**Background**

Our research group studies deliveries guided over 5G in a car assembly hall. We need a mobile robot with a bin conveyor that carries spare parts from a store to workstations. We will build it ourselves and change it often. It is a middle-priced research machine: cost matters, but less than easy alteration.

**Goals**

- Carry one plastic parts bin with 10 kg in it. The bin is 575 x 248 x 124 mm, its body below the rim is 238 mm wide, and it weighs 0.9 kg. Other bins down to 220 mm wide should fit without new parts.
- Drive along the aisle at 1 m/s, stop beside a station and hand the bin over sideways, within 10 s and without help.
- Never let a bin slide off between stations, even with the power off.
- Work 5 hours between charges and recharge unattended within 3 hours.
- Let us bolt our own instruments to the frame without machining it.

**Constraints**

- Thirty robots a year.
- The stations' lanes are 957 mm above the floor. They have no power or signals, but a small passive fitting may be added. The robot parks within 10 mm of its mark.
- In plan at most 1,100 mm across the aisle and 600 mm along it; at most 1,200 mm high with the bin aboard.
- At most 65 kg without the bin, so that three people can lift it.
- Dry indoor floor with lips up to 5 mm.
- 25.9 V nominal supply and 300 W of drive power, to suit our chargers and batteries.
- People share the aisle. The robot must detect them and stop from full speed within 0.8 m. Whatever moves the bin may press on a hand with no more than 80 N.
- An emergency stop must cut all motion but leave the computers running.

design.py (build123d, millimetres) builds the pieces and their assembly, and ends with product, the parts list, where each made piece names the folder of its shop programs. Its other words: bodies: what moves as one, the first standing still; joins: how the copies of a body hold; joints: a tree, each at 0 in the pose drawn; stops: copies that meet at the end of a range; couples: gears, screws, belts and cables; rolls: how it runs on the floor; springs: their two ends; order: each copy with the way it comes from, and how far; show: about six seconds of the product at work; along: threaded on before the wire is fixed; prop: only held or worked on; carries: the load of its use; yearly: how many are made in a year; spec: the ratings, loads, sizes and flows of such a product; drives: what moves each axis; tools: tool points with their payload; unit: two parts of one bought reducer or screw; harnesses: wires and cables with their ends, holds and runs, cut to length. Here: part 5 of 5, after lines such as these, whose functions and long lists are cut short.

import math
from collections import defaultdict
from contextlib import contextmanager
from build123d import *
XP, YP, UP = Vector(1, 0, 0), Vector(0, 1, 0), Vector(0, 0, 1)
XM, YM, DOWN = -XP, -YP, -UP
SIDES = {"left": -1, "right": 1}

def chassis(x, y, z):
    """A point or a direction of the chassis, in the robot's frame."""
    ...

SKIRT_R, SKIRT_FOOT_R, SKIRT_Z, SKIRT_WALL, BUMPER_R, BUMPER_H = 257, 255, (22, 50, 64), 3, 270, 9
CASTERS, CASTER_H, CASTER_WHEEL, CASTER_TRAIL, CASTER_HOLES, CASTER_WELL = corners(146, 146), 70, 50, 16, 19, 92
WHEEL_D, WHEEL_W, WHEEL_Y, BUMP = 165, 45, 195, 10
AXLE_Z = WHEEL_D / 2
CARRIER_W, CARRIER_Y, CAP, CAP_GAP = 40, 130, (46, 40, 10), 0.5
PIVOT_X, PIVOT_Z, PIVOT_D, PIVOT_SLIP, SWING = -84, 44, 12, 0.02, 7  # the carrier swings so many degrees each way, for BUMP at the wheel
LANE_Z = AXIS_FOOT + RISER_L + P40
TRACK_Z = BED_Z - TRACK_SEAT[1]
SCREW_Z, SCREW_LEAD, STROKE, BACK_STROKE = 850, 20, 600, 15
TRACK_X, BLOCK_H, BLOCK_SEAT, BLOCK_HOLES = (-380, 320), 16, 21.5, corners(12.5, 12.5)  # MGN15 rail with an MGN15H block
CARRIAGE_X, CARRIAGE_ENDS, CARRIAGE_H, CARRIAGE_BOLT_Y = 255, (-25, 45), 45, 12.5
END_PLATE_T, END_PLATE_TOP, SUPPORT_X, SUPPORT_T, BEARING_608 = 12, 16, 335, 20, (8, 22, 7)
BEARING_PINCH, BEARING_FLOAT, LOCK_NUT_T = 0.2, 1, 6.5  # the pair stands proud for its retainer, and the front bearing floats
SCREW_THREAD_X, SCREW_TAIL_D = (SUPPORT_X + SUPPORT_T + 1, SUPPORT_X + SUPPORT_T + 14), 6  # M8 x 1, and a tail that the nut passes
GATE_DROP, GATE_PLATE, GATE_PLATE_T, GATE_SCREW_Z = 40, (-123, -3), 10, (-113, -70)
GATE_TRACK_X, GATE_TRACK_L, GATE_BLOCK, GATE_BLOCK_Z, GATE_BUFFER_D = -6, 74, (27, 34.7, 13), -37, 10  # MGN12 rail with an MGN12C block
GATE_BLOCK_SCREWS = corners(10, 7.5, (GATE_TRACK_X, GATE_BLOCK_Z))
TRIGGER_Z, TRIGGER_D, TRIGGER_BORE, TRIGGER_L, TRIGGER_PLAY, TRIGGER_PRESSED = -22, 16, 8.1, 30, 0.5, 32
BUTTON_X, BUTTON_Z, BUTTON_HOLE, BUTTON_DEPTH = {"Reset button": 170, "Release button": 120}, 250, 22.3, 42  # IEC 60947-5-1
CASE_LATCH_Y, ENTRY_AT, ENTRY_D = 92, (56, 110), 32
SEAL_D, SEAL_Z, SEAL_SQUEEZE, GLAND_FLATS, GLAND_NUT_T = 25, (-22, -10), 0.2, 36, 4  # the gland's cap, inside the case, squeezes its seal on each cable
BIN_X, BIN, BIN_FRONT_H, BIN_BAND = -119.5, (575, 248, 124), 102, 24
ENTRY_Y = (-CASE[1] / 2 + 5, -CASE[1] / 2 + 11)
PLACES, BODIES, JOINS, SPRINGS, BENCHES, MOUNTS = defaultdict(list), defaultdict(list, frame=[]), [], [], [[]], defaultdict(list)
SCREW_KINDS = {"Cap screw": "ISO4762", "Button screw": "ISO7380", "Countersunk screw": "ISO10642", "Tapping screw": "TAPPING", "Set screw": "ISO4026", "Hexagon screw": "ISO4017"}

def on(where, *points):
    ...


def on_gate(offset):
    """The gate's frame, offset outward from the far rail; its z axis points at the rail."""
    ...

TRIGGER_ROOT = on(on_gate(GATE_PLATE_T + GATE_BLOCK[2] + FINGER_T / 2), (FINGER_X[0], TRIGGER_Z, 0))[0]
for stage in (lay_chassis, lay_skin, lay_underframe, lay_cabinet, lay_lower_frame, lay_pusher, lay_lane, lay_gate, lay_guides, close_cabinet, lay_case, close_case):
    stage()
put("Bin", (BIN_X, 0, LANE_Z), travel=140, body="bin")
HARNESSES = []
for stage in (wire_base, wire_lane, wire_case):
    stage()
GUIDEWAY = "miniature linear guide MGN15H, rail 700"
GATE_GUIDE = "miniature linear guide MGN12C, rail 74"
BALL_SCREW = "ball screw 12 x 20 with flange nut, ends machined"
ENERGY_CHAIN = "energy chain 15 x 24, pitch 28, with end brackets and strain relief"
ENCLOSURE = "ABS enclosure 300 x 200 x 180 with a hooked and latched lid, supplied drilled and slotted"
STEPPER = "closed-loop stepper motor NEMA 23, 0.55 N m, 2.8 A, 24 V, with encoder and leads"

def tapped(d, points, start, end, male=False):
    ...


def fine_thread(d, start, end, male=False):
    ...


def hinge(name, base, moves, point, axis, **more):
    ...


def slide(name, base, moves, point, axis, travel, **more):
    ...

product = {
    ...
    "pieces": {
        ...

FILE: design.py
        "Linear rail": {"bought": GUIDEWAY, "finish": "steel", "material": "steel", "grams": 700},
        "Linear block": {"bought": GUIDEWAY, "finish": "steel", "material": "steel", "grams": 92, "threads": tapped(3, BLOCK_HOLES, BLOCK_H, BLOCK_H - 4.5)},
        "Ball screw": {"bought": BALL_SCREW, "finish": "steel", "material": "steel", "grams": 620, "threads": [{"male": True, "d": 8, "pitch": 1, "from": [0, 0, SCREW_THREAD_X[1]], "to": [0, 0, SCREW_THREAD_X[0]]}]},
        "Ball nut": {"bought": BALL_SCREW, "finish": "steel", "material": "steel", "grams": 120},
        "Spacer ring": {"bought": "spacer ring 8 x 12 x 4", "finish": "steel", "material": "steel"},
        "Lock nut": {"bought": "lock nut RN8 M8 x 1 with a set screw", "finish": "steel", "material": "steel", "threads": [{"male": False, "d": 8, "pitch": 1, "from": [0, 0, 0], "to": [0, 0, LOCK_NUT_T]}]},
        "Coupling": {"bought": "clamp coupling 6 x 8, 25 x 30", "finish": "aluminium", "material": "aluminium", "grams": 32},
        "Stepper": {"bought": STEPPER, "finish": "dark grey paint", "material": "steel", "grams": 680},
        "Stepper shaft": {"bought": STEPPER, "finish": "steel", "material": "steel"},
        "Limit switch": {"bought": "inductive proximity sensor 10 to 30 V NPN, with lead", "finish": "black plastic", "material": "PBT", "grams": 15},
        "Bin sensor": {"bought": "photoelectric sensor 10 to 30 V NPN on a foot, with lead", "finish": "black plastic", "material": "PBT", "grams": 20},
        "Chain end": {"bought": ENERGY_CHAIN, "finish": "black plastic", "material": "PA6", "grams": 5},
        "Energy chain": {"bought": ENERGY_CHAIN, "finish": "black plastic", "material": "PA6", "grams": 70},
        "Gate pin": {"bought": "shoulder screw ISO 7379 8 x 30, M6", "finish": "steel", "material": "steel", "threads": tapped(6, [(0, 0)], 0, -11, male=True)},
        "Gate rail": {"bought": GATE_GUIDE, "finish": "steel", "material": "steel", "grams": 48},
        "Gate block": {"bought": GATE_GUIDE, "finish": "steel", "material": "steel", "grams": 34, "threads": tapped(3, GATE_BLOCK_SCREWS, -GATE_BLOCK[2], 3.5 - GATE_BLOCK[2])},
        "Gate sensor": {"bought": "miniature inductive proximity sensor 10 to 30 V NPN, 4 mm, with lead", "finish": "black plastic", "material": "PBT", "grams": 10},
        "Gate buffer": {"bought": "rubber buffer 10 x 10 with a steel stud M4 x 8", "finish": "black rubber", "material": "rubber", "threads": tapped(4, [(0, 0)], 0, -8, male=True)},
        "Short spring post": {"bought": "spring post M4 x 9", "finish": "steel", "material": "steel", "threads": tapped(4, [(0, 0)], 0, -7, male=True)},
        "Long spring post": {"bought": "spring post M4 x 32", "finish": "steel", "material": "steel", "threads": tapped(4, [(0, 0)], 0, -7, male=True)},
        "Stepper driver": {"bought": "closed-loop stepper driver 24 V, current limit 0.5 to 4 A, with alarm output", "finish": "black anodised aluminium", "material": "aluminium", "grams": 230},
        "Stop button": {"bought": "emergency stop button in a box for 40 mm profile, two normally closed contacts, 24 V 3 A, with lead", "finish": "red plastic", "material": "PA6", "grams": 65},
        **{name: {"bought": "push button 22 mm, one normally open contact, 24 V 3 A", "finish": f"{colour} plastic", "material": "PA6", "grams": 45, "threads": [fine_thread(22, 0, -14, male=True)]}
           for name, colour in zip(BUTTON_X, ("blue", "yellow"))},
        **{f"{name} nut": {"bought": "panel nut M22 x 1.5", "finish": "black plastic", "material": "PA6", "threads": [fine_thread(22, 0, 6)]} for name in BUTTON_X},
        "Toggle latch": {"bought": "toggle latch with a spring clip", "finish": "stainless steel", "material": "stainless steel", "grams": 18},
        "Latch keeper": {"bought": "keeper for a toggle latch", "finish": "stainless steel", "material": "stainless steel"},
        "Control case": {"bought": ENCLOSURE, "finish": "#c6c9c6 plastic", "material": "ABS", "grams": 620},
        "Case lid": {"bought": ENCLOSURE, "finish": "#c6c9c6 plastic", "material": "ABS", "grams": 350},
        "Cable entry": {"bought": "slit rubber insert for an M32 gland, with a hole for each of five cables", "finish": "dark grey rubber", "material": "rubber"},
        "Entry gland": {"bought": "cable gland M32 x 1.5 with strain relief", "finish": "dark grey plastic", "material": "PA6", "threads": [fine_thread(ENTRY_D, ENTRY_Y[0] - ENTRY_Y[1], GLAND_NUT_T + 1, male=True)]},
        "Gland nut": {"bought": "lock nut M32 x 1.5", "finish": "#c6c9c6 plastic", "material": "PA6", "threads": [fine_thread(ENTRY_D, 0, GLAND_NUT_T)]},
        "Computer": {"bought": "robotics computer board 12 V 15 W with CAN, USB, a 12 V outlet fused at 2 A and an M.2 key B socket", "finish": "green plastic", "material": "FR4", "grams": 180, "threads": tapped(2, [(35, 50)], 4, 0)},
        "Heat sink": {"bought": "heat sink 50 x 50 x 25 with thermal tape", "finish": "black anodised aluminium", "material": "aluminium"},
        "Modem heat sink": {"bought": "heat sink 26 x 26 x 12 with thermal tape", "finish": "black anodised aluminium", "material": "aluminium"},
        "Fan": {"bought": "fan 60 x 15, 12 V 1.2 W, 28 m3/h, with lead", "finish": "black plastic", "material": "PBT", "grams": 40},
        "Modem": {"bought": "5G modem card M.2 3052", "finish": "steel", "material": "FR4", "grams": 9},
        "Antenna": {"bought": "adhesive 5G antenna with a U.FL lead", "finish": "black plastic", "material": "FR4", "grams": 3},
        "Grip pad": {"bought": "self-adhesive hook-and-loop pad 100 x 25", "finish": "black plastic", "material": "PA6", "grams": 4},

        "Power pack": {"bought": "portable lithium power pack 300 Wh, 12 V 8 A outlet, with switch, fuse, protection board and thermistor", "finish": "#141416 plastic", "material": "ABS", "grams": 3400},
        "Pack plug": {"bought": "moulded 12 V plug with a 5 A fuse", "finish": "black plastic", "material": "PVC", "grams": 25},
        "Bin": {"bought": "parts bin 575 x 248 x 124", "finish": "#1479e0 plastic", "material": "PP", "grams": 900, "prop": True},
        "Nut M4": {"bought": "ISO4032 M4"},
        "Nut M5": {"bought": "ISO4032 M5"},
        "Rivet 3x3": {"bought": "RIVET 3x3"},
        "Tie mount": {"bought": "self-adhesive cable tie mount 19 x 19", "finish": "white plastic", "material": "PA6"},
        "Axle bung": {"bought": "silicone rubber cable bung 7 x 9 x 8", "finish": "black rubber", "material": "silicone"},
        "Cleat spacer": {"bought": "spacer ring 4.3 x 8 x 2.5", "finish": "zinc steel", "material": "steel"},
        "Contact sleeve": {"bought": "spacer sleeve 4.3 x 6 x 11", "finish": "brass", "material": "brass"},
        "Dowel": {"bought": "ISO2338 3x10"},
        "Diamond pin": {"bought": "diamond locating pin 3 x 10, shank 3.03, head g6", "finish": "steel", "material": "steel"},
        "Long dowel": {"bought": "ISO2338 3x24"},
        "Small washer": {"bought": "spacer washer 3.2 x 6 x 1", "finish": "zinc steel", "material": "steel"},
        "Thumb screw M3x6": {"bought": "knurled thumb screw DIN 464 M3 x 6", "finish": "zinc steel", "material": "steel", "threads": tapped(3, [(0, 0)], 0, -6, male=True)},
        "Thumb screw M4x6": {"bought": "knurled thumb screw DIN 464 M4 x 6", "finish": "zinc steel", "material": "steel", "threads": tapped(4, [(0, 0)], 0, -6, male=True)},
        "Washer": {"bought": "spacer washer 6.4 x 10 x 1.6", "finish": "zinc steel", "material": "steel"},
        "Port bush": {"bought": "rubber cable bush 7 x 8 x 6", "finish": "black rubber", "material": "rubber"},
        **{name: {"bought": name.replace(kind, standard), "finish": "zinc steel"} for kind, standard in SCREW_KINDS.items() for name in PLACES if name.startswith(kind)},
    },
    "bodies": BODIES,
    "joins": JOINS,
    "joints": [
        *[hinge(f"{side} suspension", "frame", f"{side} arm", chassis(PIVOT_X, s * CARRIER_Y, PIVOT_Z), XP, range=[-SWING, SWING]) for side, s in SIDES.items()],
        *[hinge(f"{side} wheel", f"{side} arm", f"{side} wheel", chassis(0, s * WHEEL_Y, AXLE_Z), XP) for side, s in SIDES.items()],
        *[hinge(f"caster swivel {k}", "frame", f"caster fork {k}", chassis(x, y, CASTER_H - 12), UP) for k, (x, y) in enumerate(CASTERS, 1)],
        *[hinge(f"caster wheel {k}", f"caster fork {k}", f"caster wheel {k}", chassis(x - CASTER_TRAIL, y, CASTER_WHEEL / 2), XP) for k, (x, y) in enumerate(CASTERS, 1)],
        slide("gate", "frame", "gate", on(on_gate(GATE_PLATE_T), (GATE_TRACK_X, GATE_BLOCK_Z, -5))[0], DOWN, (0, GATE_DROP)),
        hinge("trigger roller", "gate", "trigger roller", TRIGGER_ROOT + XM * TRIGGER_L / 2, XP),
        slide("pusher", "frame", "pusher", (CARRIAGE_X, 0, TRACK_Z + 7), XM, (-BACK_STROKE, STROKE), after={"gate": TRIGGER_PRESSED}),
        hinge("ball screw", "frame", "screw", (SUPPORT_X + SUPPORT_T / 2, 0, SCREW_Z), XP),
        slide("bin", "pusher", "bin", (BIN_X, 0, LANE_Z), UP, (0, BIN[2]), loose=True),  # it lies on the lane and is only pushed, never drawn back
    ],
    "stops": [
        *[{"joint": f"{side} suspension", "at": end, "between": [f"Axle carrier-{k}", f"Carrier buffer-{buffer}"]}
          for k, side in enumerate(SIDES, 1) for end, buffer in ((-SWING, k), (SWING, k + 2))],
        *[{"joint": "gate", "at": end, "between": ["Gate block-1", f"Gate buffer-{k}"]} for k, end in enumerate((0, GATE_DROP), 1)],
    ],
    "couples": [{"follows": "ball screw", "drive": "pusher", "ratio": 360 / SCREW_LEAD, "between": ["Ball screw-1", "Ball nut-1"], "unit": True}],
    "springs": SPRINGS,
    "rolls": {"along": [0, -1, 0], "wheels": [*[[f"{side} wheel", f"Tyre-{k}"] for k, side in enumerate(SIDES, 1)], *[[f"caster wheel {k}", f"Caster wheel-{k}"] for k in (1, 2, 3, 4)]]},
    "drives": [
        *[{"joint": f"{side} wheel", "by": [f"Stator-{k}", f"Magnet ring-{k}"], "rated": 5, "peak": 12, "speed": 695, "brake": True} for k, side in enumerate(SIDES, 1)],
        {"joint": "pusher", "by": ["Stepper-1", "Stepper shaft-1"], "rated": 39, "peak": 39, "speed": 100},  # the driver's limit is set to 0.15 N m; the full bin slides at 32 N
    ],
    "tools": [{"on": "Lane rail-1", "at": [BIN_X, 0, LANE_Z], "payload_kg": 10}],
    "carries": [{"on": ["Lane rail-1", "Lane rail-2"], "newtons": 110}],
    "harnesses": HARNESSES,
    "order": BENCHES[0],
    "show": [
        {"move": {"roll": 400}, "seconds": 1.5},
        {"move": {"gate": TRIGGER_PRESSED}, "seconds": 0.5},  # on docking, the station's ramp presses the trigger down
        {"move": {"pusher": 270}, "seconds": 2.7},
    ],
    "spec": {"grams": 50000, "size": [None, 2 * BUMPER_R, 1081], "volts": 25.9, "watts": 300, "mates": [["Motor plate-1", "NEMA 23"]]},
}
